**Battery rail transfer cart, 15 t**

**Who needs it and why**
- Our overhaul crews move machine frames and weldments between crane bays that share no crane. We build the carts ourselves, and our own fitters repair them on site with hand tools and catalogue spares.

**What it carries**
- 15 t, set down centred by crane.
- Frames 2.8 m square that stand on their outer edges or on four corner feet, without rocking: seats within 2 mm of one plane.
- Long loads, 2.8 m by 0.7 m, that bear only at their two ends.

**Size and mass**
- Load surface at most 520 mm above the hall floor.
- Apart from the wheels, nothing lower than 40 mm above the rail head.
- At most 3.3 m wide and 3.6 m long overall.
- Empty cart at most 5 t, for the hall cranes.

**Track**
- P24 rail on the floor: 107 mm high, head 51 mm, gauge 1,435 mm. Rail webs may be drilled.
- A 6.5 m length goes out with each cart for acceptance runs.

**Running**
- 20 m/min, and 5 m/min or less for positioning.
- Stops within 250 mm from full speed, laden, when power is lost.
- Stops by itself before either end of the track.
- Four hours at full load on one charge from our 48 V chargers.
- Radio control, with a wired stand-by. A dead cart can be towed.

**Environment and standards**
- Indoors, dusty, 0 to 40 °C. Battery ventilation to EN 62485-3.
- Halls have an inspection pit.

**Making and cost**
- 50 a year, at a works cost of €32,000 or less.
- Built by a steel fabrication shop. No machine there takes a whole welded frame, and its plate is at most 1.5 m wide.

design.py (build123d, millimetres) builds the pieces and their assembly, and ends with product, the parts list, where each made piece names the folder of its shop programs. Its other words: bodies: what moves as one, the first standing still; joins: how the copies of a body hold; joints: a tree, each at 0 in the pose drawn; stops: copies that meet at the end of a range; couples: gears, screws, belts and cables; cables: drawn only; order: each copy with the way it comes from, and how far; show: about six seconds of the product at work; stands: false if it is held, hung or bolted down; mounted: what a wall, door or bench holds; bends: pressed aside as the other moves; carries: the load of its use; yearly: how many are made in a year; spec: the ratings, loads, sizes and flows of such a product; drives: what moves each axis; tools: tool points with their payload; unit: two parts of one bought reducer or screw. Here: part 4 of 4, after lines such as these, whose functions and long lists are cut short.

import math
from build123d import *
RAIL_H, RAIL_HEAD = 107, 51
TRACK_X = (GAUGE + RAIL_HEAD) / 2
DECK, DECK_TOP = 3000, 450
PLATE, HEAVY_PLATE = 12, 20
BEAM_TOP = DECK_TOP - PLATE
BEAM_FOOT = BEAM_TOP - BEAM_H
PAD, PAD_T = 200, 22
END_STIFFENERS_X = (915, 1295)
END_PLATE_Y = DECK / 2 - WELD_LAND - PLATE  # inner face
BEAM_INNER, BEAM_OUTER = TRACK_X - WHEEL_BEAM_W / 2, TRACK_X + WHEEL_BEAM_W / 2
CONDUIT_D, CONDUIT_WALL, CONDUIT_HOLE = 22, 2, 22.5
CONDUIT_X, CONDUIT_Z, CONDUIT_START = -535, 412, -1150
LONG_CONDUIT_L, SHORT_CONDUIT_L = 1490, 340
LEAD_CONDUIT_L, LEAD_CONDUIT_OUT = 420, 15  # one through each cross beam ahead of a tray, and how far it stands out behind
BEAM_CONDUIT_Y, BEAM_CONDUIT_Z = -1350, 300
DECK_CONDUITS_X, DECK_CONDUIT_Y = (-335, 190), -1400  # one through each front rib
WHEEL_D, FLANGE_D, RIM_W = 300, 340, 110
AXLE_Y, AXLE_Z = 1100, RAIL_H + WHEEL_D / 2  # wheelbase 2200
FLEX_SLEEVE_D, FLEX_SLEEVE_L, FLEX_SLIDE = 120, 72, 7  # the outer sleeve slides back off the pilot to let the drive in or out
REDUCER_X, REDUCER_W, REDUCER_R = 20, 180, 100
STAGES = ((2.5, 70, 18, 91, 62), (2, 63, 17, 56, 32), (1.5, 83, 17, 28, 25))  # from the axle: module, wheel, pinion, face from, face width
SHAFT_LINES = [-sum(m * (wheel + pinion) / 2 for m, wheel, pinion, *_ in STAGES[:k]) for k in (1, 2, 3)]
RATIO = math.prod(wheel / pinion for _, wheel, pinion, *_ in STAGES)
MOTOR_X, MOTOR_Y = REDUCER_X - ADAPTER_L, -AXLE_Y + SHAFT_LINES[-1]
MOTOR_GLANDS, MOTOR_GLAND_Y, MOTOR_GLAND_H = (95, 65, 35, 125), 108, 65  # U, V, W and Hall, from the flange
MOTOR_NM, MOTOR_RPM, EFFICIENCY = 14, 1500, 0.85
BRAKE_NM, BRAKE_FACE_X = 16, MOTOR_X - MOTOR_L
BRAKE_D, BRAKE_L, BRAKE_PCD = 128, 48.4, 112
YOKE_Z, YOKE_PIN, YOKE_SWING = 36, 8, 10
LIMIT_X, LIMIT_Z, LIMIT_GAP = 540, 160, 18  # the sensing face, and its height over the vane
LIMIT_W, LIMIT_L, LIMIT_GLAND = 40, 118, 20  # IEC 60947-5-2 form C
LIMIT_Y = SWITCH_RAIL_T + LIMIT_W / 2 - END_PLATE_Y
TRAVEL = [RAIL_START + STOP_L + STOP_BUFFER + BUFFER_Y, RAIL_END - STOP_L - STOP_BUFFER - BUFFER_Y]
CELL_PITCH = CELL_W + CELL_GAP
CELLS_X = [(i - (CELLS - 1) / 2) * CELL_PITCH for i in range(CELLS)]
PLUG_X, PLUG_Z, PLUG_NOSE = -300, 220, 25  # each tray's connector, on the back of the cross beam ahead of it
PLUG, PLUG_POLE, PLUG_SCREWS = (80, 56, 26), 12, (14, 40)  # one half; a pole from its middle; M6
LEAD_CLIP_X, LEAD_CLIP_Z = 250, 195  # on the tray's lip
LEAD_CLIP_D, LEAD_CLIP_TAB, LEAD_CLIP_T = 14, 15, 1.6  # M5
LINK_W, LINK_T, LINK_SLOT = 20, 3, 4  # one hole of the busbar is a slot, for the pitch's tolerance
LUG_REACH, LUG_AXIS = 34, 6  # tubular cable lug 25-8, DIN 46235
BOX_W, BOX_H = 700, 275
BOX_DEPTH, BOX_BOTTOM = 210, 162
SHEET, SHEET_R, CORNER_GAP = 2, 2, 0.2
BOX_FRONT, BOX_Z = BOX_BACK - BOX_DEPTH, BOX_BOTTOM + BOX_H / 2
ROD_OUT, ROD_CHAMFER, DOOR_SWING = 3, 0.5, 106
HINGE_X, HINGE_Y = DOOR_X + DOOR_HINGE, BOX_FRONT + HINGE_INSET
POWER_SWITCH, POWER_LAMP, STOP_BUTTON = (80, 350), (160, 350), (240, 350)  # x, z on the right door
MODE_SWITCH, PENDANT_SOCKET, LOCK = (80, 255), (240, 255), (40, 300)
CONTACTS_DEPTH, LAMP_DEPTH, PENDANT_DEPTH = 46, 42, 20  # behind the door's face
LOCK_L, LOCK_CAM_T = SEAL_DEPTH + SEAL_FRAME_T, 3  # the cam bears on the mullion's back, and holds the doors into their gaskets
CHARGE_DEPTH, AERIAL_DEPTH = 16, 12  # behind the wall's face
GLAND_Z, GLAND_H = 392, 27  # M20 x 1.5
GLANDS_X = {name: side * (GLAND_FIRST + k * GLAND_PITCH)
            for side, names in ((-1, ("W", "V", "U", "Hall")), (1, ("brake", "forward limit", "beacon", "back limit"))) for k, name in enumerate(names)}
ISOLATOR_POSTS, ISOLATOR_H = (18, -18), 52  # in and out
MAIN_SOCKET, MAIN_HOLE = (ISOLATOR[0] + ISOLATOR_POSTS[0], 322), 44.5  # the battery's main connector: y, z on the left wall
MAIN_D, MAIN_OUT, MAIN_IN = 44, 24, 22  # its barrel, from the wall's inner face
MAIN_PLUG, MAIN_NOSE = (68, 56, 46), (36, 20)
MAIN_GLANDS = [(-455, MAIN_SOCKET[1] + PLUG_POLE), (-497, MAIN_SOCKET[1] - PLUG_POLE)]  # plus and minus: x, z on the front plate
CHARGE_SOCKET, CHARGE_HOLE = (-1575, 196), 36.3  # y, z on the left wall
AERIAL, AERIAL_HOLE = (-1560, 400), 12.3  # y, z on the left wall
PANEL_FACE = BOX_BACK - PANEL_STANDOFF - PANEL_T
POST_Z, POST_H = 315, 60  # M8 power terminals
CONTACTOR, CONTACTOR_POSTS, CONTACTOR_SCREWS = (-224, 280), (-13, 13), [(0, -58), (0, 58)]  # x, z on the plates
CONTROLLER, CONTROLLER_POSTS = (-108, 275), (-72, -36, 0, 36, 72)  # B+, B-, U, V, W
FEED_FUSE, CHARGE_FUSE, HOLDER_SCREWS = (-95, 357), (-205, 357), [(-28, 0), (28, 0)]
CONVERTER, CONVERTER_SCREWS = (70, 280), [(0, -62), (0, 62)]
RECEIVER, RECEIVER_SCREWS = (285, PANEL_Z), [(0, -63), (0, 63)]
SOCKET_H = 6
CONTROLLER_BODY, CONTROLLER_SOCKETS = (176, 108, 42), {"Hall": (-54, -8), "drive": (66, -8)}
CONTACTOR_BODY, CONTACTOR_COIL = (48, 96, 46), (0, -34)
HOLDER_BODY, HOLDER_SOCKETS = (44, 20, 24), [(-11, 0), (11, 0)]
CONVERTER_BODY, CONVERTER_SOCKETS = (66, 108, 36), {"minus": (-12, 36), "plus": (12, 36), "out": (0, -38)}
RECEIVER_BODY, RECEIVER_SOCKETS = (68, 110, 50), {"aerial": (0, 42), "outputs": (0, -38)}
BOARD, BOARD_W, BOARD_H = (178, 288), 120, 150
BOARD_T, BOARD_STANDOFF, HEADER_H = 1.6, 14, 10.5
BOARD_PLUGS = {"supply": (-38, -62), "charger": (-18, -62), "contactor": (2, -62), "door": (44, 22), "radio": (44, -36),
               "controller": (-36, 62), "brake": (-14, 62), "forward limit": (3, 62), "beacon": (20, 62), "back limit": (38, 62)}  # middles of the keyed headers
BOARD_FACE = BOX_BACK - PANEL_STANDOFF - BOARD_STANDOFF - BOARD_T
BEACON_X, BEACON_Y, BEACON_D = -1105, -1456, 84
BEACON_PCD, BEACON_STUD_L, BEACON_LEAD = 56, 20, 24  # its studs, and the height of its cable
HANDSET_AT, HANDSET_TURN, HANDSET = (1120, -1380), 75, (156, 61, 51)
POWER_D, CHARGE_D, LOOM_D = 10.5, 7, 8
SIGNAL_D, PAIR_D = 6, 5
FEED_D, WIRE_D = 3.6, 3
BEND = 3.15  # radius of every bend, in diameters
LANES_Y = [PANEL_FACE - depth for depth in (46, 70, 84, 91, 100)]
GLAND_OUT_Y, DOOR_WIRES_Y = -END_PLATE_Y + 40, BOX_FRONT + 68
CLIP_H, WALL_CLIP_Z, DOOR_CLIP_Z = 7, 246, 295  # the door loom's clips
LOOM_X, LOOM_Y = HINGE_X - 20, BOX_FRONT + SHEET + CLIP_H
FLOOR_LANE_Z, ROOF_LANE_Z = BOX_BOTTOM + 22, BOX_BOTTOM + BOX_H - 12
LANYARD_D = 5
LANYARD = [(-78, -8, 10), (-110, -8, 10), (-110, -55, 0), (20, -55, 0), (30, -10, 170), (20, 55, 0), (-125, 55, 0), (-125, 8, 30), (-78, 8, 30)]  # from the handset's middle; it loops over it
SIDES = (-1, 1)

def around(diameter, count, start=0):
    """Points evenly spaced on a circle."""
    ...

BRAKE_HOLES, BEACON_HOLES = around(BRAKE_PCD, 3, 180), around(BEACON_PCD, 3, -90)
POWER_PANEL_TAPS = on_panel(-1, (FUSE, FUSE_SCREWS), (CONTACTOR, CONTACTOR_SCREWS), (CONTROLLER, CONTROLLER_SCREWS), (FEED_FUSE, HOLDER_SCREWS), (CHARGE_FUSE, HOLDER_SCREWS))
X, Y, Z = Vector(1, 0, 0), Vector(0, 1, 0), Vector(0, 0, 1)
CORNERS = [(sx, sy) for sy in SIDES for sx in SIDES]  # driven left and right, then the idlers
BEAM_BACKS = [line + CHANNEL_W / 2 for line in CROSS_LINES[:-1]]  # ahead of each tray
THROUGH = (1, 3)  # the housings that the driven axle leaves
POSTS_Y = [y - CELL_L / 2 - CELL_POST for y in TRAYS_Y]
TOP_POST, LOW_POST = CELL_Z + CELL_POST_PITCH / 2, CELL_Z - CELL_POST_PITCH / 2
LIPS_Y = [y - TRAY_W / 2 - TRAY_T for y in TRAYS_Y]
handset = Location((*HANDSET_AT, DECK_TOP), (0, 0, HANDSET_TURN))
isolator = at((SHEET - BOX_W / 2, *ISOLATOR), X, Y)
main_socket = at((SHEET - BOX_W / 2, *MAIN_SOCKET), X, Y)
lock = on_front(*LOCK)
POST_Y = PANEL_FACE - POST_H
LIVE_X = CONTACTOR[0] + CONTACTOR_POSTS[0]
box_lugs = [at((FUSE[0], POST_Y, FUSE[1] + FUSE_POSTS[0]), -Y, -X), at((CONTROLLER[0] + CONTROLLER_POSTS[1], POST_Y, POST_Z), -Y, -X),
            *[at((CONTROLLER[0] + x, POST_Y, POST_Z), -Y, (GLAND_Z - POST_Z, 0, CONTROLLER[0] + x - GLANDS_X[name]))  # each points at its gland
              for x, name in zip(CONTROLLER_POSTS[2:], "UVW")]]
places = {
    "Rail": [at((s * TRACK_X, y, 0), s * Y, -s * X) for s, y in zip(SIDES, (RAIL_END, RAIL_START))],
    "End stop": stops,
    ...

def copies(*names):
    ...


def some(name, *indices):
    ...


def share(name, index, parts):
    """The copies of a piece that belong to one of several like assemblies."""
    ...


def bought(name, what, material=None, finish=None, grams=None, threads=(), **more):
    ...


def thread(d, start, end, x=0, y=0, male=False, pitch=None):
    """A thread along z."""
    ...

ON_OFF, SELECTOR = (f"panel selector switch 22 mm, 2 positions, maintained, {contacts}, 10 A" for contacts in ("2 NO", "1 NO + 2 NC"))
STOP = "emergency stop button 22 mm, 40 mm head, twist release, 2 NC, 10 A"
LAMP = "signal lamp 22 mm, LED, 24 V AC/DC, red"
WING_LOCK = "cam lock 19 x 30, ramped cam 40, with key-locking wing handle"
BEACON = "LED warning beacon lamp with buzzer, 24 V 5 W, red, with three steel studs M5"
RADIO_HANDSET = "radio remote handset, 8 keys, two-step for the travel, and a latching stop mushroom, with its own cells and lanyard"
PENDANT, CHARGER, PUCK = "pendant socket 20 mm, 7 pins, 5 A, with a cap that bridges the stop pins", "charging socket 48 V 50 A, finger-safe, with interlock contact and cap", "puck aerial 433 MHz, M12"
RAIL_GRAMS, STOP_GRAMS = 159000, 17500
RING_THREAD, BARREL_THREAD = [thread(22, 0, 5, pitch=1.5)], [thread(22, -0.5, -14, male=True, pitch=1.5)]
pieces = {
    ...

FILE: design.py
    **bought("Charge socket nut", CHARGER, "pa6", "black plastic", 4, [thread(36, 0, 5, pitch=1.5)]),
    **bought("Aerial", PUCK, "ABS", "black plastic", 30, [thread(12, 0, -AERIAL_DEPTH, male=True, pitch=1)]),
    **bought("Aerial nut", PUCK, "brass", "nickel", 4, [thread(12, 0, 4, pitch=1)]),
    **bought("Loom clip", "self-adhesive cable clip for 8 mm, base 20 x 20", "pa6", "white plastic", 1.8),
    **bought("Power switch head", ON_OFF, "pa6", "black plastic", 12, BARREL_THREAD),
    **bought("Power switch handle", ON_OFF, "pa6", "black plastic", 7),
    **bought("Power switch contacts", ON_OFF, "pa6", "grey plastic", 31),
    **bought("Power switch nut", ON_OFF, "pa6", "grey plastic", 2.5, RING_THREAD),
    **bought("Mode switch head", SELECTOR, "pa6", "black plastic", 12, BARREL_THREAD),
    **bought("Mode switch handle", SELECTOR, "pa6", "black plastic", 7),
    **bought("Mode switch contacts", SELECTOR, "pa6", "grey plastic", 42),
    **bought("Mode switch nut", SELECTOR, "pa6", "grey plastic", 2.5, RING_THREAD),
    **bought("Stop button body", STOP, "pa6", "black plastic", 14, BARREL_THREAD),
    **bought("Stop button head", STOP, "pa6", "red plastic", 14),
    **bought("Stop button contacts", STOP, "pa6", "grey plastic", 28),
    **bought("Stop button nut", STOP, "pa6", "grey plastic", 2.5, RING_THREAD),
    **bought("Power lamp body", LAMP, "pa6", "black plastic", 14, BARREL_THREAD),
    **bought("Power lamp lens", LAMP, "pc", "red plastic", 3.6),
    **bought("Power lamp nut", LAMP, "pa6", "black plastic", 2, RING_THREAD),
    **bought("Pendant socket", PENDANT, "zinc alloy", "black plastic", 30, [thread(20, 0, -14, male=True, pitch=1)]),
    **bought("Pendant socket nut", PENDANT, "brass", "nickel", 3, [thread(20, 0, 3, pitch=1)]),
    **bought("Legend plate", "self-adhesive legend plate 28 x 16", "aluminium", "dark grey paint", 1.2),
    **bought("Lock barrel", WING_LOCK, "zinc die-cast", "chrome", 25, [thread(19, 0, -25, male=True, pitch=1)]),
    **bought("Lock plug", WING_LOCK, "zinc die-cast", "chrome", 38, [thread(5, -LOCK_L - LOCK_CAM_T, 10 - LOCK_L - LOCK_CAM_T)]),
    **bought("Lock cam", WING_LOCK, "zinc steel", "zinc steel", 10),
    **bought("Lock nut", WING_LOCK, "zinc steel", "zinc steel", 3.2, [thread(19, 0, 3, pitch=1)]),
    **bought("Beacon base", BEACON, "ABS", "black plastic", 220, [thread(5, 0, -BEACON_STUD_L, x, y, male=True) for x, y in BEACON_HOLES]),
    **bought("Beacon lens", BEACON, "pc", "#ff2418 plastic", 120),
    **bought("Handset", RADIO_HANDSET, "PA6-GF30", "#d9541e plastic", 230),
    **bought("Handset keys", RADIO_HANDSET, "silicone", "#d8d2cc plastic", 15),
    **bought("Handset stop", RADIO_HANDSET, "pa6", "red plastic", 5),
    # The screws of running gear, drive and trays are class 8.8, the couplings' 10.9; all are set with threadlocker
    **{name: {"bought": standard} for name, standard in {
        "Cap screw": "ISO4017 M8x25", "Housing washer": "ISO7089 M20", "Housing bolt": "ISO4017 M20x60", "Coupling bolt": "ISO4762 M12x35",
        "Motor bolt": "ISO4017 M12x30", "Brake screw": "ISO4762 M6x60", "Reducer washer": "ISO7089 M16", "Reducer bolt": "ISO4017 M16x50",
        "Stop bolt": "ISO4017 M20x110", "Stop nut": "ISO7040 M20", "Vane bolt": "ISO4017 M12x35", "Vane nut": "ISO7040 M12", "Limit screw": "ISO4762 M5x50",
        "Seat dowel": "ISO2338 12x32", "Socket screw": "ISO4762 M6x35", "Clip screw": "ISO7045 M5x8",
        "Strap washer": "ISO7089 M6", "Strap bolt": "ISO4017 M6x12", "Tray bolt": "ISO4017 M12x20", "Box washer": "ISO7089 M10", "Box bolt": "ISO4017 M10x20",
        "Plate standoff": "STANDOFF M6x14", "Plate screw": "ISO7045 M6x12", "Unit screw": "ISO7045 M5x10", "Board standoff": "STANDOFF M3x14", "Board screw": "ISO7045 M3x8",
        "Hinge clip": "DIN6799 6", "Beacon nut": "ISO7040 M5", "Isolator screw": "ISO7045 M5x12", "Main socket screw": "ISO7045 M5x8", "Lock screw": "ISO7045 M5x8"}.items()},
}


def wheel_parts(k):
    """What turns with one wheel."""
    return [*some("Wheel", k), *some("Wheel key", k), *share("Bearing inner ring", k, 4), *share("Axle circlip", k, 4)]


moving = {
    "driven axle": [*wheel_parts(0), *wheel_parts(1), *copies("Drive axle", "Centre shaft", "Coupling hub", "Coupling sleeve", "Inner sleeve", "Coupling key",
                                                              "Coupling bolt", "Reducer key", "Shaft circlip", "Reducer output")],
    "left idler": [*wheel_parts(2), "Idler axle-1"],
    "right idler": [*wheel_parts(3), "Idler axle-2"],
    "slow shaft": copies("Reducer slow shaft"),
    "fast shaft": copies("Reducer fast shaft"),
    "rotor": copies("Reducer input", "Motor rotor", "Brake disc"),
    "brake release": copies("Brake yoke", "Brake lever"),
    "left door": copies("Left door", "Lip gasket"),
    "right door": copies("Right door", "Power switch head", "Power switch contacts", "Power switch nut", "Mode switch head", "Mode switch contacts", "Mode switch nut",
                         "Stop button body", "Stop button contacts", "Stop button nut", "Power lamp body",
                         "Power lamp lens", "Power lamp nut", "Pendant socket", "Pendant socket nut", "Legend plate", "Lock barrel", "Lock nut") + ["Loom clip-2"],
    "lock plug": copies("Lock plug", "Lock cam", "Lock screw"),
    "stop head": copies("Stop button head"),
    "power handle": copies("Power switch handle"),
    "mode handle": copies("Mode switch handle"),
    "isolator key": copies("Isolator key"),
}
track = copies("Rail", "End stop", "Stop buffer", "Stop bolt", "Stop nut", "Limit vane", "Vane bolt", "Vane nut")
bodies = {"track": track, "cart": [c for c in copies(*places) if c not in track and not any(c in body for body in moving.values())], **moving}


def join(kind, firsts, seconds):
    """Joins copy to copy; a single second copy serves them all."""
    return [[a, b, kind] for a, b in zip(firsts, seconds * len(firsts) if len(seconds) == 1 else seconds, strict=True)]


def place_of(copy):
    name, _, number = copy.rpartition("-")
    return places[name][int(number) - 1]


def deck_over(names):
    """The deck plate that each copy lies under, or on."""
    return ["Deck plate-1" if place_of(name).position.X <= 0 else "Deck plate-2" for name in names]


END_WEBS, END_FLANGES = copies("Beacon web", "End web"), copies("Beacon flange", "End flange")
CORNER_SIDE = (0, 1, 0, 1)
OUTER_WEB, INNER_WEB = (0, 2), (1, 3)
AT_DECK = copies("Pad", "Side web", "Beacon web", "End web", "Stiffener", "Lifting lug", "Wheel beam web", "Diaphragm", "Cross beam", "Outrigger", "Front plate", "Rear plate",
                 "Front rib", "Rear rib", "Reducer bearer")
joins = [
    # MAG fillet welds, 8 mm; the deck's seam is a butt weld; the conduits are only tacked; the box is TIG welded
    ["Deck plate-1", "Deck plate-2", "weld"],
    *join("weld", AT_DECK, deck_over(AT_DECK)),
    *join("weld", copies("Cross beam", "Front plate", "Rear plate", "Reducer bearer") + ["Rear rib-2"], ["Deck plate-2"]),
    *[j for end in ("Front plate-1", "Cross beam-1") for j in join("weld", copies("Front rib"), [end])],
    *[j for end in ("Rear plate-1", "Cross beam-4") for j in join("weld", copies("Rear rib"), [end])],
    *[j for rib in copies("Front rib") for j in join("weld", copies("Reducer bearer"), [rib])],
    *join("weld", copies("Side flange"), copies("Side web")),
    *join("weld", END_FLANGES, END_WEBS),
    *join("weld", END_FLANGES, some("Side flange", *CORNER_SIDE)),
    *join("weld", END_FLANGES, copies("Wheel beam stub")),
    *join("weld", END_WEBS, some("Side web", *CORNER_SIDE)),
    *join("weld", END_WEBS, some("Wheel beam web", *OUTER_WEB * 2)),
    *join("weld", copies("Stiffener"), [*some("Side web", *[0] * 6, *[1] * 6), *[web for web in END_WEBS for _ in END_STIFFENERS_X]]),
    *join("weld", copies("Lifting lug"), some("Side web", *CORNER_SIDE)),
    *join("weld", copies("Wheel beam web"), some("Wheel beam flange", 0, 0, 1, 1)),
    *[j for webs in (OUTER_WEB, INNER_WEB) for j in (
        *join("weld", copies("Wheel beam stub"), some("Wheel beam web", *webs * 2)),
        *join("weld", copies("Diaphragm"), some("Wheel beam web", *[webs[0]] * 4, *[webs[1]] * 4)))],
    *join("weld", copies("Bearing seat"), some("Wheel beam web", 0, 1, 2, 3, 0, 1, 2, 3)),
    *[j for web in INNER_WEB for j in join("weld", copies("Cross beam"), some("Wheel beam web", web))],
    *join("weld", copies("Outrigger"), some("Wheel beam web", *[OUTER_WEB[0]] * 4, *[OUTER_WEB[1]] * 4)),
    *join("weld", copies("Outrigger"), some("Side web", *[0] * 4, *[1] * 4)),
    *[j for plate in ("Front plate", "Rear plate") for j in join("weld", copies("Wheel beam web"), copies(plate))],
    *[j for name in ("Buffer plate", "Wheel beam stub") for j in join("weld", copies(name), ["Front plate-1"] * 2 + ["Rear plate-1"] * 2)],
    *join("weld", copies("Box rail", "Switch rail", "Gland plate"), copies("Front plate")),
    ["Long conduit-1", "Cross beam-1", "weld"],
    *join("weld", copies("Lead conduit"), copies("Cross beam")[:-1]),
    *join("weld", copies("Short conduit"), ["Wheel beam web-2", *copies("Deck plate")]),
    *join("weld", copies("Box frame", "Seal frame", "Hinge block"), copies("Control box")),
    *join("weld", copies("Hinge block"), copies("Box frame")),
    *join("press", copies("Wheel"), copies("Drive axle", "Idler axle")),
    *join("press", copies("Bearing inner ring"), [axle for axle in copies("Drive axle", "Idler axle") for _ in SIDES]),
    *join("press", copies("Wheel seal"), copies("Bearing housing")),
    *join("press", copies("Cap seal"), copies("Through cap")),
    *join("press", copies("Seat dowel"), copies("Bearing seat")),
    *join("press", copies("Coupling hub"), copies("Drive axle") + 2 * copies("Centre shaft")),
    ["Reducer input-1", "Motor rotor-1", "press"],
    *join("press", copies("Conduit bush"), [conduit for conduit in copies("Long conduit", "Lead conduit", "Short conduit") for _ in SIDES]),
    *join("press", copies("Battery plug", "Main plug"), copies("Battery socket", "Main socket")),  # a push fit on the sprung contacts, parted by hand
    *join("press", copies("Terminal boot") + [cover for cover in copies("Busbar cover") for _ in SIDES], copies("Terminal bolt")),
    *join("press", copies("Plate standoff"), copies("Control box")),
    *join("press", copies("Board standoff"), copies("Control plate")),
    *join("glue", copies("Legend plate"), copies("Right door")),
    *join("glue", copies("Door gasket", "Side gasket"), copies("Seal frame")),
    ["Lip gasket-1", "Left door-1", "glue"],
    ["Gland gasket-1", "Control box-1", "glue"],
    *join("glue", copies("Loom clip"), copies("Control box", "Right door")),
    ["Handset-1", "Deck plate-2", "rests"],
]


def hinge(name, moves, point, axis, on="cart", **more):
    return {"name": name, "type": "hinge", "on": on, "moves": moves, "at": list(point), "axis": list(axis), **more}


joints = [
    {"name": "travel", "type": "slide", "on": "track", "moves": "cart", "at": [0, 0, RAIL_H], "axis": [0, 1, 0], "range": TRAVEL, "lifts_off": True},
    hinge("driven axle", "driven axle", (0, -AXLE_Y, AXLE_Z), X),
    hinge("left idler", "left idler", (-TRACK_X, AXLE_Y, AXLE_Z), X),
    hinge("right idler", "right idler", (TRACK_X, AXLE_Y, AXLE_Z), X),
    *[hinge(name, name, (REDUCER_X + REDUCER_W / 2, line - AXLE_Y, AXLE_Z), X) for name, line in zip(("slow shaft", "fast shaft", "rotor"), SHAFT_LINES)],
    hinge("brake release", "brake release", (BRAKE_FACE_X - YOKE_Z, MOTOR_Y, AXLE_Z), -Z, range=[0, YOKE_SWING], holds_by="hand"),
    hinge("right door", "right door", (HINGE_X, HINGE_Y, BOX_Z), Z, range=[0, DOOR_SWING], holds_by="hand"),
    hinge("left door", "left door", (-HINGE_X, HINGE_Y, BOX_Z), -Z, range=[0, DOOR_SWING], after={"right door": 90}, holds_by="hand"),
    hinge("lock", "lock plug", lock.position, -Y, "right door", range=[0, 90], holds_by=["Lock plug-1", "Lock barrel-1"]),
    {"name": "stop button", "type": "slide", "on": "right door", "moves": "stop head", "at": [STOP_BUTTON[0], BOX_FRONT, STOP_BUTTON[1]], "axis": [0, 1, 0], "range": [0, 5]},
    hinge("power switch", "power handle", place_of("Power switch head-1").position, -Y, "right door", range=[-90, 0]),
    hinge("mode switch", "mode handle", place_of("Mode switch head-1").position, -Y, "right door", range=[-90, 0]),
    hinge("isolator", "isolator key", isolator.position, X, range=[0, 90], holds_by=["Isolator key-1", "Isolator-1"]),
]


def put(names, way=None, travel=100, **more):
    return {"put": names, **({"from": list(way), "travel": travel} if way is not None else {}), **more}


def group(name, *steps):
    return {"group": name, "steps": list(steps)}


def wheel_set(k):
    """A wheel on its axle, between two greased and capped housings."""
    out, axle = CORNERS[k][0] * X, copies("Drive axle", "Idler axle")[k]
    steps = [put([axle]), put(some("Wheel key", k), Z, 40), put(some("Wheel", k), out, 260)]
    for n, way in ((2 * k, out), (2 * k + 1, -out)):
        travel = 400 if n in THROUGH else 140
        steps += [group(f"housing {n + 1}", put(some("Bearing housing", n)), put(some("Wheel seal", n), way, 100)), put([f"@housing {n + 1}"], way, travel),
                  put(some("Bearing inner ring", n) + some("Bearing outer ring", n), way, travel), put(some("Axle circlip", n), way, travel)]
        if n in THROUGH:
            steps += [group(f"cap {n + 1}", put(some("Through cap", k)), put(some("Cap seal", k), way, 30)), put([f"@cap {n + 1}"], way, travel)]
        else:
            steps += [put(some("Blind cap", n - sum(t < n for t in THROUGH)), way, 60)]
        steps += [put(share("Cap screw", n, 8) + some("Grease nipple", n), way, 40), put(some("Housing shim", n), Z, 30)]
    if k < 2:
        steps += [put(some("Coupling key", k), Z, 30), put(some("Coupling hub", k) + some("Coupling sleeve", k), -out, 120)]
    return group(f"wheel set {k + 1}", *steps)


def round_the_shaft(names, draw):
    """Screws of a coupling: drawn along the shaft, moved out from it, and lowered."""
    return [put([name for name in names if (place_of(name).position.Y > -AXLE_Y) == (way > 0)], path=[[draw, 0, 0], [0, way * 50, 0], [0, 0, -300]]) for way in SIDES]


def battery(k):
    cells = share("Cell", k, 3)
    return group(f"battery {k + 1}", put(some("Battery tray", k)), put(some("Battery mat", k), Z, 200), put(cells[::2], Z, 250), put(cells[1::2], Z, 250),
                 put(some("Battery strap", k), Z, 150), *[put(share(name, 2 * k + n, 6), s * X, 30) for n, s in enumerate(SIDES) for name in ("Strap washer", "Strap bolt")],
                 put([c for name in ("Cell link", "Tray fuse", "Battery lug", "Lead clip") for c in share(name, k, 3)], -Y, 30), put(share("Cell bolt", k, 3) + share("Clip screw", k, 3), -Y, 40))


def panel_device(head, nut, *behind):
    return [put(head, -Y, 80), put(nut, Y, 80), *[put(part, Y, 80) for part in behind]]


frame = group(
    "frame", put(["Deck plate-1"]), put(["Deck plate-2"], X),
    *[step for k in range(4) for step in (group(f"web {k + 1}", put(some("Wheel beam web", k)), put(some("Bearing seat", k, k + 4), X)), put([f"@web {k + 1}"], -Z, 300))],
    *[put(copies(*names), -Z, 300) for names in (["Diaphragm"], ["Cross beam", "Outrigger"])],
    put(copies("Long conduit"), -Y, 1900), put(copies("Lead conduit"), path=[[0, -120, 0], [0, 0, -300]]),
    put(["Short conduit-1"], -X, 1000), put(copies("Short conduit")[1:], -Z, 300),
    put(copies("Front rib"), path=[[0, 0, -30], [0, -90, 0], [0, 0, -300]]), put(copies("Rear rib", "Reducer bearer"), -Z, 300),
    *[put(copies(*names), -Z, 300) for names in (["Side web"], ["Beacon web", "End web"], ["Stiffener", "Lifting lug"], ["Front plate", "Rear plate"],
                                                 ["Wheel beam flange", "Wheel beam stub", "Side flange"], ["Beacon flange", "End flange"], ["Buffer plate", "Box rail", "Switch rail"])],
    put(copies("Gland plate"), -Y), put(copies("Pad"), Z))
drive = group(
    "drive", put(copies("Centre shaft")), put(copies("Reducer key") + some("Coupling key", 2, 3), Z, 30),
    put(copies("Reducer case", "Reducer output", "Reducer slow shaft", "Reducer fast shaft", "Reducer input"), X, 400), put(copies("Shaft circlip"), X, 120),
    put(copies("Motor stator", "Motor rotor"), -X, 400), put(copies("Motor bolt"), -X, 50),
    put(copies("Brake body", "Brake plate", "Brake disc", "Brake yoke"), -X, 80), put(copies("Brake screw"), -X, 80),
    *[put(some("Coupling hub", 2 + k) + some("Inner sleeve", k), s * X, 120) for k, s in enumerate(SIDES)], put(copies("Reducer shim"), Z, 30))
power_plate = group(
    "power plate", put(copies("Power plate")), put(copies("Main fuse", "Contactor", "Motor controller", "Feed fuse", "Charge fuse"), -Y), put(some("Unit screw", *range(len(POWER_PANEL_TAPS))), -Y),
    put(copies("Busbar") + some("Cable lug", *range(len(box_lugs))), -Y), put(copies("Terminal bolt")[:len(box_lugs)] + copies("Terminal bolt")[-4:], -Y),
    put(copies("Terminal boot")[:len(box_lugs)] + copies("Busbar cover"), -Y, 40))
control_plate = group(
    "control plate", put(copies("Control plate")), put(copies("Board standoff"), Y, 30), put(copies("Converter", "Radio receiver", "Relay board"), -Y),
    put(copies("Unit screw")[len(POWER_PANEL_TAPS):] + copies("Board screw"), -Y))
isolator_set = group(
    "isolator", put(copies("Isolator")), put(copies("Cable lug")[-2:], X, 30), put(copies("Terminal bolt")[-6:-4], X, 30), put(copies("Terminal boot")[-2:], X, 40))
right_door = group(
    "right door", put(copies("Right door")),
    *panel_device(copies("Power switch head", "Power switch handle"), copies("Power switch nut"), copies("Power switch contacts")),
    *panel_device(copies("Mode switch head", "Mode switch handle"), copies("Mode switch nut"), copies("Mode switch contacts")),
    *panel_device(copies("Stop button body", "Stop button head"), copies("Stop button nut"), copies("Stop button contacts")),
    *panel_device(copies("Power lamp body", "Power lamp lens"), copies("Power lamp nut")), *panel_device(copies("Pendant socket"), copies("Pendant socket nut")),
    *panel_device(copies("Lock barrel", "Lock plug"), copies("Lock nut"), copies("Lock cam"), copies("Lock screw")), put(copies("Legend plate"), -Y, 20), put(["Loom clip-2"], Y, 40))
control_box = [
    group("box", put(copies("Control box")), put(copies("Seal frame"), -Y, 50), put(copies("Hinge block"), -Y, 50), put(copies("Box frame"), -Y, 50),
          put(copies("Door gasket"), -Y, 50), put(copies("Side gasket"), -Y, 50), put(copies("Plate standoff"), Y, 30), put(copies("Gland gasket"), Y, 30),
          put(["Loom clip-1"], path=[[-30, 0, 0], [0, -150, 0]]),
          put(copies("Charge socket", "Aerial"), -X, 60), put(copies("Charge socket nut", "Aerial nut"), path=[[18, 0, 0], [0, -60, 0]]),
          put(copies("Main socket"), path=[[50, 0, 0], [0, -150, 0]]), isolator_set, put(["@isolator"], path=[[50, 0, 0], [0, 0, -60], [0, -150, 0]]),
          put(copies("Main socket screw", "Isolator screw"), -X, 40), put(copies("Isolator key"), -X, 40),
          power_plate, put(["@power plate"], -Y, 250), control_plate, put(["@control plate"], -Y, 250), put(copies("Plate screw"), -Y, 250)),
    put(copies("Gland"), -Y, 40), put(["@box"], -Y), put(copies("Box washer"), -Y, 250), put(copies("Box bolt"), -Y, 250),
    group("left door", put(copies("Left door")), put(copies("Lip gasket"), -Y, 30)), put(["@left door"], -Y), right_door, put(["@right door"], -Y),
    put(copies("Hinge rod"), Z, 300), put(copies("Hinge clip"), -X, 20)]

order = [
    put(copies("Rail")),
    *[step for k, s in enumerate(SIDES) for step in (put(some("Limit vane", k), -s * X), put(share("Vane bolt", k, 2), -s * X, 50), put(share("Vane nut", k, 2), s * X, 50))],
    group("cart", frame, put(["@frame"]), put(copies("Grommet"), -Y, 40), put(copies("Seat dowel"), -Z, 220),
          *[put([bush], path=[[15 * way, 0, 0], [0, 80, 0], [0, 0, -300]]) for bush, way in zip(copies("Conduit bush")[-6:-4], SIDES)],
          *[put(copies("Conduit bush")[k - 4::2], path=[[15 * way, 0, 0], [0, 0, -300]]) for k, way in enumerate(SIDES)],
          *[put(copies("Conduit bush")[k:-6:2], path=[[0, 15 * way, 0], [0, 0, -300]]) for k, way in enumerate(SIDES)],
          put(copies("Limit switch", "Battery socket"), path=[[0, 20, 0], [0, 0, -200]]), put(copies("Limit screw", "Socket screw"), path=[[0, 60, 0], [0, 0, -200]]),
          *[step for k in range(4) for step in (wheel_set(k), put([f"@wheel set {k + 1}"], -Z, 400))],
          put(copies("Housing washer"), -Z, 200), put(copies("Housing bolt"), -Z, 220),
          drive, put(["@drive"], -Z, 400, aside={sleeve: [s * FLEX_SLIDE, 0, 0] for sleeve, s in zip(copies("Coupling sleeve"), SIDES)}),
          put(copies("Reducer washer"), -Z, 250), put(copies("Reducer bolt"), -Z, 280),
          *[step for k, s in enumerate(SIDES) for step in round_the_shaft(share("Coupling bolt", k, 2), s * 55)],
          put(copies("Brake lever"), -Y, 150),
          *[step for k in range(3) for step in (battery(k), put([f"@battery {k + 1}"], -Z, 300))], put(copies("Tray bolt"), -Z, 40),
          *control_box, put(copies("Beacon base", "Beacon lens"), path=[[0, 0, BEACON_STUD_L + 5], [0, -150, 0]]), put(copies("Beacon nut"), -Z, 40),
          put(copies("Battery plug"), path=[[PLUG_NOSE + 10, 0, 0], [0, 0, -200]]), put(copies("Main plug"), -X, 40), put(copies("Handset", "Handset keys", "Handset stop"), Z)),
    put(["@cart"], Z, 300),
    *[step for k, way in enumerate(SIDES) for step in (put(share("End stop", k, 2) + share("Stop buffer", k, 2), way * Y, 350),
                                                       put(share("Stop bolt", k, 2), way * X, 130), put(share("Stop nut", k, 2), -way * X, 50))],
]


def cable(d, finish, *corners, body="cart", then=None):
    """A run through its corners, each rounded to BEND diameters. then: (number of the corner from which it lies on another body, that body)."""
    corners, through = [Vector(*c) for c in corners], []
    for k, corner in enumerate(corners):
        come = (corner - corners[k - 1]).normalized() if k else None
        go = (corners[k + 1] - corner).normalized() if k + 1 < len(corners) else None
        if come is None or go is None:
            points = [(corner, come if go is None else go)]
        else:
            half = math.radians(come.get_angle(go)) / 2
            reach, inward = BEND * d * math.tan(half), (go - come).normalized()
            points = [(corner - come * reach, come), (corner + inward * BEND * d * (1 / math.cos(half) - 1), (come + go).normalized()), (corner + go * reach, go)]
        through += [[then[1] if then and k >= then[0] else body, [round(v, 2) for v in point], [round(v, 4) for v in way]] for point, way in points]
    return {"d": d, "finish": finish, "through": through}


def lug_end(place):
    return tuple((place * Pos(0, LUG_REACH, LUG_AXIS)).position)


def over(start, end, z):
    """From one upright end to another, by way of a height."""
    return [start, (*start[:2], z), (*end[:2], z), end]


def across(start, end, y):
    """From one socket in the box to another, by way of a depth."""
    return [start, (start[0], y, start[2]), (end[0], y, end[2]), end]


def socket(unit_at, offset, body):
    return unit_at[0] + offset[0], PANEL_FACE - body[2] - SOCKET_H, unit_at[1] + offset[1]


def plug(name):
    return BOARD[0] + BOARD_PLUGS[name][0], BOARD_FACE - HEADER_H, BOARD[1] + BOARD_PLUGS[name][1]


def through_gland(name, start, depth=None):
    """From a terminal in the box, up to its gland and out behind the front plate."""
    x, y = GLANDS_X[name], depth or start[1]
    return [start, *([(start[0], y, start[2])] if depth else []), (x, y, GLAND_Z), (x, GLAND_OUT_Y, GLAND_Z)]


def to_motor(k):
    x, y = MOTOR_X - MOTOR_GLANDS[k], MOTOR_Y + MOTOR_GLAND_Y
    return [(x, y, GLAND_Z), (x, y, AXLE_Z + MOTOR_GLAND_H)]


def along_deck_conduit(name, lane, end):
    """From behind a gland, up under the deck and along a conduit to x = end; three cables can lie together."""
    dy, dz = around(1.4 * SIGNAL_D, 3, -90)[lane]
    return [(x, DECK_CONDUIT_Y + dy, BEAM_TOP - CONDUIT_D / 2 + dz) for x in (GLANDS_X[name], end)]


def to_limit_switch(side):
    return [(side * LIMIT_X, LIMIT_Y, LIMIT_Z + LIMIT_L + LIMIT_GLAND + up) for up in (50, 0)]


def from_main_plug(k):
    """Plus or minus, in a loose bow from the plug to its gland, and in behind the front plate."""
    (x, z), start, mouth = MAIN_GLANDS[k], (main_socket * Pos(MAIN_PLUG[0] / 2, 0, -MAIN_OUT - MAIN_PLUG[2] / 2)).position, -END_PLATE_Y - PLATE - GLAND_H
    return [(start.X, start.Y, z), (start.X, start.Y + 32, z), (x, mouth - 32, z), (x, BEAM_CONDUIT_Y + 30, z)]


def from_main_socket(k):
    """Plus or minus, inside the box, out to the line of the isolator's lugs."""
    return [(SHEET - BOX_W / 2 + depth, MAIN_SOCKET[0], MAIN_GLANDS[k][1]) for depth in (MAIN_IN, ISOLATOR_H + LUG_AXIS)]


def pole(k, side, x):
    """On the line of a pole of a tray's connector: side -1 is plus, 1 is minus."""
    return x, BEAM_BACKS[k] + PLUG[2] / 2, PLUG_Z + side * PLUG_POLE


def tray_lead(k, side):
    """From a tray's end terminal, down to its clip on the lip, and in a loose loop to its plug."""
    end, y = tuple((places["Battery lug"][2 * k + (side > 0)] * Pos(LUG_REACH, 0, LUG_AXIS)).position), LIPS_Y[k] - LEAD_CLIP_D / 2
    x, loop = side * (CELLS_X[-1] - CELL_PITCH / 2), (-60, -60) if side < 0 else (150, 0)
    return [end, (x, *end[1:]), (x, POSTS_Y[k] - 32, LEAD_CLIP_Z), (side * (LEAD_CLIP_X + 60), y, LEAD_CLIP_Z), (loop[0], y, LEAD_CLIP_Z),
            pole(k, side, loop[1]), pole(k, side, PLUG_X + 2 * PLUG[0] - PLUG_NOSE)]


def to_plus(k):
    """Through the conduit ahead of a tray, and down to its socket."""
    x, y = CELLS_X[0], BEAM_BACKS[k] + LEAD_CONDUIT_OUT
    return [(x, y - LEAD_CONDUIT_L - 40, CONDUIT_Z), (x, y + 40, CONDUIT_Z), (x, y + 40, PLUG_Z - PLUG_POLE), pole(k, -1, PLUG_X - 90), pole(k, -1, PLUG_X)]


def from_minus(k, z):
    """From a tray's socket, up the cross beam's back."""
    return [pole(k, 1, PLUG_X), pole(k, 1, PLUG_X - 60), (*pole(k, 1, PLUG_X - 60)[:2], z)]


def terminal(device, dx, dz, depth=CONTACTS_DEPTH):
    return device[0] + dx, BOX_FRONT + depth, device[1] + dz


def door_run(start, end):
    return cable(SIGNAL_D, SIGNAL, *across(start, end, DOOR_WIRES_Y), body="right door")


fuse_in, controller_minus, *phases, isolator_in, isolator_out = [lug_end(place) for place in places["Cable lug"]]
feed_in, feed_out, charge_out, charge_in = [socket(holder, offset, HOLDER_BODY) for holder in (FEED_FUSE, CHARGE_FUSE) for offset in HOLDER_SOCKETS]
coil, aerial_in = socket(CONTACTOR, CONTACTOR_COIL, CONTACTOR_BODY), socket(RECEIVER, RECEIVER_SOCKETS["aerial"], RECEIVER_BODY)
RED, BLACK, ORANGE, SIGNAL = "red rubber", "black rubber", "orange rubber", "grey PVC"
MINUS_X, TONGUE_Y, UNDER_LUG_Y = CONTROLLER[0] + CONTROLLER_POSTS[1], POST_Y - LINK_T / 2, POST_Y + CHARGE_D / 2
CHARGE_X, BRAKE_X, CHARGE_BOW_Y = CHARGE_DEPTH - BOX_W / 2, BRAKE_FACE_X - BRAKE_L * 2 / 3, TONGUE_Y - 48
BRAKE_LEAD_Y, BRAKE_LEAD_Z = around(BRAKE_D, 1, 55)[0]
LOOM_WALL_X, LOOM_BOW_Y = BOX_W / 2 - SHEET - CLIP_H, DOOR_WIRES_Y + 7

# Rails: 48 V from the 24 cells, 55 A rated and 110 A peak, by the main plug, the isolator, the 125 A fuse and the 125 A main contactor to the controller (25 mm2).
#        The main plug, outside on the box's left wall, parts both poles and leaves the whole box dead; with only the isolator off, the fuse is dead too.
#        Every power terminal has a boot or a cover. Each tray of eight cells has its own plug, and a 200 A fuse that guards only the leads up to the box.
#        24 V, 6 A from the converter, which is fed behind the main fuse by the 10 A feed fuse (2.5 mm2), to the relay board and its 4 A fuse (1.5 mm2).
#        Both float, and no mains comes aboard, so the frame needs no earth wire.
# Motor: phases U, V and W from the controller, 110 A peak (25 mm2); Hall sensors to the controller's Hall socket (5 x 0.34 mm2).
# Brake, 24 V 1.25 A, and beacon, 24 V 0.2 A: relay K3 of the board, which the controller's brake output works (2 x 1 mm2 each).
#        Without power, the lever beside the box frees the brake for as long as it is held, and the cart can be towed away from whoever holds it.
# Stop circuit, 2.2 A, all in series: board, power switch, stop button (door loom, 13 x 0.5 mm2), charging socket's interlock, the pendant's
#        stop button or the socket's cap, and the receiver's stop relay (9 x 0.5 mm2). It holds main relay K4, which feeds the contactor's coil, the controller's
#        inputs and the brake, and which only a start key pulls in. So each stop, or a lost radio link, cuts the motor and lets the brake fall in.
#        The stop button's second contact opens the return of contactor and brake. On pendant, the mode switch bridges
#        the receiver's stop relay, so that a failed radio doesn't stop the cart; the handset's mushroom is then dead. Turning to radio forces that contact open.
# Travel: from behind all the stops, the mode switch feeds the keys of the handset or those of the pendant, each of which has its own diode. They work K1
#        (forward, toward -y) and K2 (back), which lock each other out and feed the controller's inputs (5 x 0.5 mm2). A key's first step gives the creep speed
#        of 3 m/min, its second FAST and 20 m/min. Each limit switch (3 x 0.75 mm2) holds a transistor on in the return of its relay's coil.
# Charging: 50 A from the socket, by the 63 A charge fuse, to the main fuse's output, and to minus (10 mm2); with the isolator off, the socket is dead.
#        The charger and the pendant are accessories, and aren't drawn.
# No fan: the motor is cooled by its fins, the controller by its plate and the box's walls.
cables = [
    cable(POWER_D, RED, *from_main_plug(0), *to_plus(0)),
    *[cable(POWER_D, colour, *tray_lead(k, side)) for k in range(3) for colour, side in zip((RED, BLACK), SIDES)],
    *[cable(POWER_D, BLACK, *from_minus(k, CONDUIT_Z), *to_plus(k + 1)) for k in range(2)],
    cable(POWER_D, BLACK, *from_main_plug(1), (CONDUIT_X, CONDUIT_START - 40, CONDUIT_Z), *[(CONDUIT_X, CONDUIT_START + LONG_CONDUIT_L + 40, z) for z in (CONDUIT_Z, TOP_POST)],
          pole(2, 1, CONDUIT_X), pole(2, 1, PLUG_X)),
    cable(POWER_D, RED, *from_main_socket(0), isolator_in),
    cable(POWER_D, RED, *over(isolator_out, fuse_in, BOX_BOTTOM + 14)),
    cable(POWER_D, BLACK, from_main_socket(1)[0], *over(from_main_socket(1)[1], controller_minus, BOX_BOTTOM + 60)),
    *[cable(POWER_D, ORANGE, *through_gland(name, phase), *to_motor(k)) for k, (name, phase) in enumerate(zip("UVW", phases))],
    cable(SIGNAL_D, SIGNAL, *through_gland("Hall", socket(CONTROLLER, CONTROLLER_SOCKETS["Hall"], CONTROLLER_BODY), LANES_Y[4]), *to_motor(3)),
    cable(SIGNAL_D, BLACK, *through_gland("brake", plug("brake"), LANES_Y[0]), *along_deck_conduit("brake", 0, BRAKE_X),
          *[(BRAKE_X, MOTOR_Y + BRAKE_LEAD_Y, AXLE_Z + BRAKE_LEAD_Z + up) for up in (30, 0)]),
    cable(SIGNAL_D, SIGNAL, *through_gland("forward limit", plug("forward limit"), LANES_Y[0]), *along_deck_conduit("forward limit", 2, -LIMIT_X), *to_limit_switch(-1)),
    cable(SIGNAL_D, SIGNAL, *through_gland("back limit", plug("back limit"), LANES_Y[0]), *along_deck_conduit("back limit", 0, LIMIT_X + 15), *to_limit_switch(1)),
    cable(SIGNAL_D, BLACK, *through_gland("beacon", plug("beacon"), LANES_Y[0]), *along_deck_conduit("beacon", 1, BRAKE_X - 40),
          *[(-LIMIT_X, BEAM_CONDUIT_Y, z) for z in (GLAND_Z, BEAM_CONDUIT_Z)], (BEACON_X, BEAM_CONDUIT_Y, BEAM_CONDUIT_Z), (BEACON_X, BEAM_CONDUIT_Y, BEAM_FOOT + BEACON_LEAD),
          (BEACON_X, BEACON_Y + BEACON_D / 2, BEAM_FOOT + BEACON_LEAD)),
    # the feed's and the charger's leads end in ring terminals under the power terminals' screws, which aren't drawn
    cable(FEED_D, RED, (LIVE_X, TONGUE_Y, POST_Z + LINK_W / 2), *across((LIVE_X, TONGUE_Y, POST_Z + 25), feed_in, LANES_Y[3])),
    cable(FEED_D, RED, *across(feed_out, socket(CONVERTER, CONVERTER_SOCKETS["plus"], CONVERTER_BODY), LANES_Y[3])),
    cable(FEED_D, BLACK, *[(MINUS_X + 3.7, UNDER_LUG_Y - 1, POST_Z - down) for down in (9, 60)],
          *across((MINUS_X + 40, UNDER_LUG_Y - 1, POST_Z - 60), socket(CONVERTER, CONVERTER_SOCKETS["minus"], CONVERTER_BODY), LANES_Y[2])),
    cable(SIGNAL_D, SIGNAL, *across(socket(CONVERTER, CONVERTER_SOCKETS["out"], CONVERTER_BODY), plug("supply"), LANES_Y[1])),
    cable(SIGNAL_D, SIGNAL, *across(socket(CONTROLLER, CONTROLLER_SOCKETS["drive"], CONTROLLER_BODY), plug("controller"), LANES_Y[4])),
    cable(SIGNAL_D, SIGNAL, *across(socket(RECEIVER, RECEIVER_SOCKETS["outputs"], RECEIVER_BODY), plug("radio"), LANES_Y[2])),
    cable(PAIR_D, SIGNAL, *across(coil, plug("contactor"), LANES_Y[4])),
    cable(PAIR_D, SIGNAL, (CHARGE_X, CHARGE_SOCKET[0] + 8, FLOOR_LANE_Z), (plug("charger")[0], CHARGE_SOCKET[0] + 8, FLOOR_LANE_Z),
          (plug("charger")[0], CHARGE_SOCKET[0] + 8, plug("charger")[2]), plug("charger")),
    cable(CHARGE_D, RED, (CHARGE_X, TONGUE_Y, CHARGE_SOCKET[1] + 6), (CHARGE_X + 28, TONGUE_Y, CHARGE_SOCKET[1] + 6),
          (CHARGE_X + 28, LANES_Y[3], charge_out[2]), (charge_out[0], LANES_Y[3], charge_out[2]), charge_out),
    cable(CHARGE_D, RED, (LIVE_X, TONGUE_Y, POST_Z - LINK_W / 2), *across((LIVE_X, TONGUE_Y, POST_Z - 36), charge_in, CHARGE_BOW_Y)),
    cable(CHARGE_D, BLACK, (CHARGE_X, UNDER_LUG_Y, FLOOR_LANE_Z), *[(MINUS_X - 2, UNDER_LUG_Y, z) for z in (FLOOR_LANE_Z, POST_Z - 9)]),
    cable(WIRE_D, BLACK, (AERIAL_DEPTH - BOX_W / 2, *AERIAL), (-BOX_W / 2 + 30, *AERIAL),
          (-BOX_W / 2 + 30, AERIAL[0], ROOF_LANE_Z), (aerial_in[0], LANES_Y[2], ROOF_LANE_Z), (aerial_in[0], LANES_Y[2], aerial_in[2]), aerial_in),
    # The door loom hangs in a loop between its two clips, then passes from device to device; the single cores that leave it aren't drawn
    cable(LOOM_D, SIGNAL, plug("door"), (plug("door")[0], LANES_Y[4], plug("door")[2]), (LOOM_WALL_X, LANES_Y[4], plug("door")[2]), (LOOM_WALL_X, LANES_Y[4], FLOOR_LANE_Z),
          (LOOM_X, LOOM_Y + 38, FLOOR_LANE_Z), (LOOM_X, LOOM_Y, DOOR_CLIP_Z - 20), (LOOM_X, LOOM_Y, STOP_BUTTON[1]), (LOOM_X, LOOM_BOW_Y, STOP_BUTTON[1]),
          (STOP_BUTTON[0] + 5, LOOM_BOW_Y, STOP_BUTTON[1]), terminal(STOP_BUTTON, 5, 0), then=(5, "right door")),
    door_run(terminal(STOP_BUTTON, -5, 0), terminal(POWER_LAMP, 5, 0, LAMP_DEPTH)),  # the stop button lies between ON and STOP_OK, and between RETURN and GND
    door_run(terminal(POWER_LAMP, -5, 0, LAMP_DEPTH), terminal(POWER_SWITCH, 5, 0)),  # the lamp between ON and GND, the power switch between +24V and ON
    door_run(terminal(POWER_SWITCH, -5, -14), terminal(MODE_SWITCH, -5, 14)),  # the mode switch leads ENABLE to RADIO_KEYS or to the pendant's common, and on pendant joins PENDANT_OK to RADIO_OK
    door_run(terminal(MODE_SWITCH, 5, -14), terminal(PENDANT_SOCKET, 0, 0, PENDANT_DEPTH)),  # READY, PENDANT_OK, the common and the four keys
    # the handset's lanyard
    cable(LANYARD_D, "white nylon", *[tuple((handset * Pos(x, y, z + LANYARD_D / 2)).position) for x, y, z in LANYARD]),
]
# 837 N m at the axle pull 5.6 kN at 20 m/min; the laden cart needs 1.9 kN to roll and 2.1 more to reach its speed in 3 s
# The reducer's 1800 N m bear the motor's peak of 1675 and the brake's 1130, which stops the laden cart in 0.14 m
AXLE_NM = MOTOR_NM * RATIO * EFFICIENCY
PULL = round(AXLE_NM / (WHEEL_D / 2000), -1)
PAYLOAD_KG = 15000  # centred; over 4.2 t on one side row of pads alone tips the cart
END_PADS = [pad for pad in copies("Pad") if abs(place_of(pad).position.X) < BEAM_INNER]  # a long, narrow load lies on these four alone

product = {
    "name": "Battery rail transfer cart, 15 t",
    "yearly": 50,
    "pieces": pieces,
    "bodies": bodies,
    "joins": joins,
    "joints": joints,
    "stops": [{"joint": "travel", "at": TRAVEL[0], "between": ["Buffer plate-1", "Stop buffer-1"]},
              {"joint": "travel", "at": TRAVEL[1], "between": ["Buffer plate-3", "Stop buffer-3"]}],
    # A door's rim wipes the foam beside its hinge as it swings
    "bends": [[strip, door] for k, door in enumerate(copies("Left door", "Right door")) for strip in copies("Door gasket") + some("Side gasket", k)],
    "couples": [
        {"follows": "driven axle", "drive": "travel", "between": ["Wheel-1", "Rail-1"], "friction": True},
        {"follows": "left idler", "drive": "travel", "between": ["Wheel-3", "Rail-1"], "friction": True},
        {"follows": "right idler", "drive": "travel", "between": ["Wheel-4", "Rail-2"], "friction": True},
        *[{"follows": follows, "drive": drive_by, "ratio": -wheel / pinion, "between": between, "unit": True} for (_, wheel, pinion, *_), (follows, drive_by, between) in zip(STAGES, (
            ("slow shaft", "driven axle", ["Reducer slow shaft-1", "Reducer output-1"]),
            ("fast shaft", "slow shaft", ["Reducer fast shaft-1", "Reducer slow shaft-1"]),
            ("rotor", "fast shaft", ["Reducer input-1", "Reducer fast shaft-1"])))]],
    "drives": [{"joint": "travel", "by": ["Motor stator-1", "Motor rotor-1"], "rated": PULL, "peak": 2 * PULL, "speed": round(MOTOR_RPM / RATIO / 60 * math.pi * WHEEL_D), "brake": True}],
    "tools": [{"on": "Deck plate-1", "at": [0, 0, DECK_TOP + PAD_T], "payload_kg": PAYLOAD_KG}],  # the middle of a load that lies on the pads
    "carries": [{"on": copies("Pad"), "newtons": round(PAYLOAD_KG * 9.81)}],
    "cables": cables,
    "order": order,
    "show": [{"light": True, "seconds": 0.3}, {"move": {"travel": -1450}, "seconds": 4.4}, {"move": {"travel": -800}, "seconds": 2}],
    "stands": False,
    "mounted": copies("Rail"),  # by rail clips on the hall's floor, which aren't drawn
    "spec": {"size": [None, None, DECK_TOP + HANDSET[2] + 4],
             "grams": 4200000 + 2 * RAIL_GRAMS + 4 * STOP_GRAMS,
             "loads": [{"on": pad, "newtons": round(PAYLOAD_KG * 9.81 / len(END_PADS)), "way": [0, 0, -1]} for pad in END_PADS],
             "volts": 48, "watts": 2600, "run_hours": 4},
}
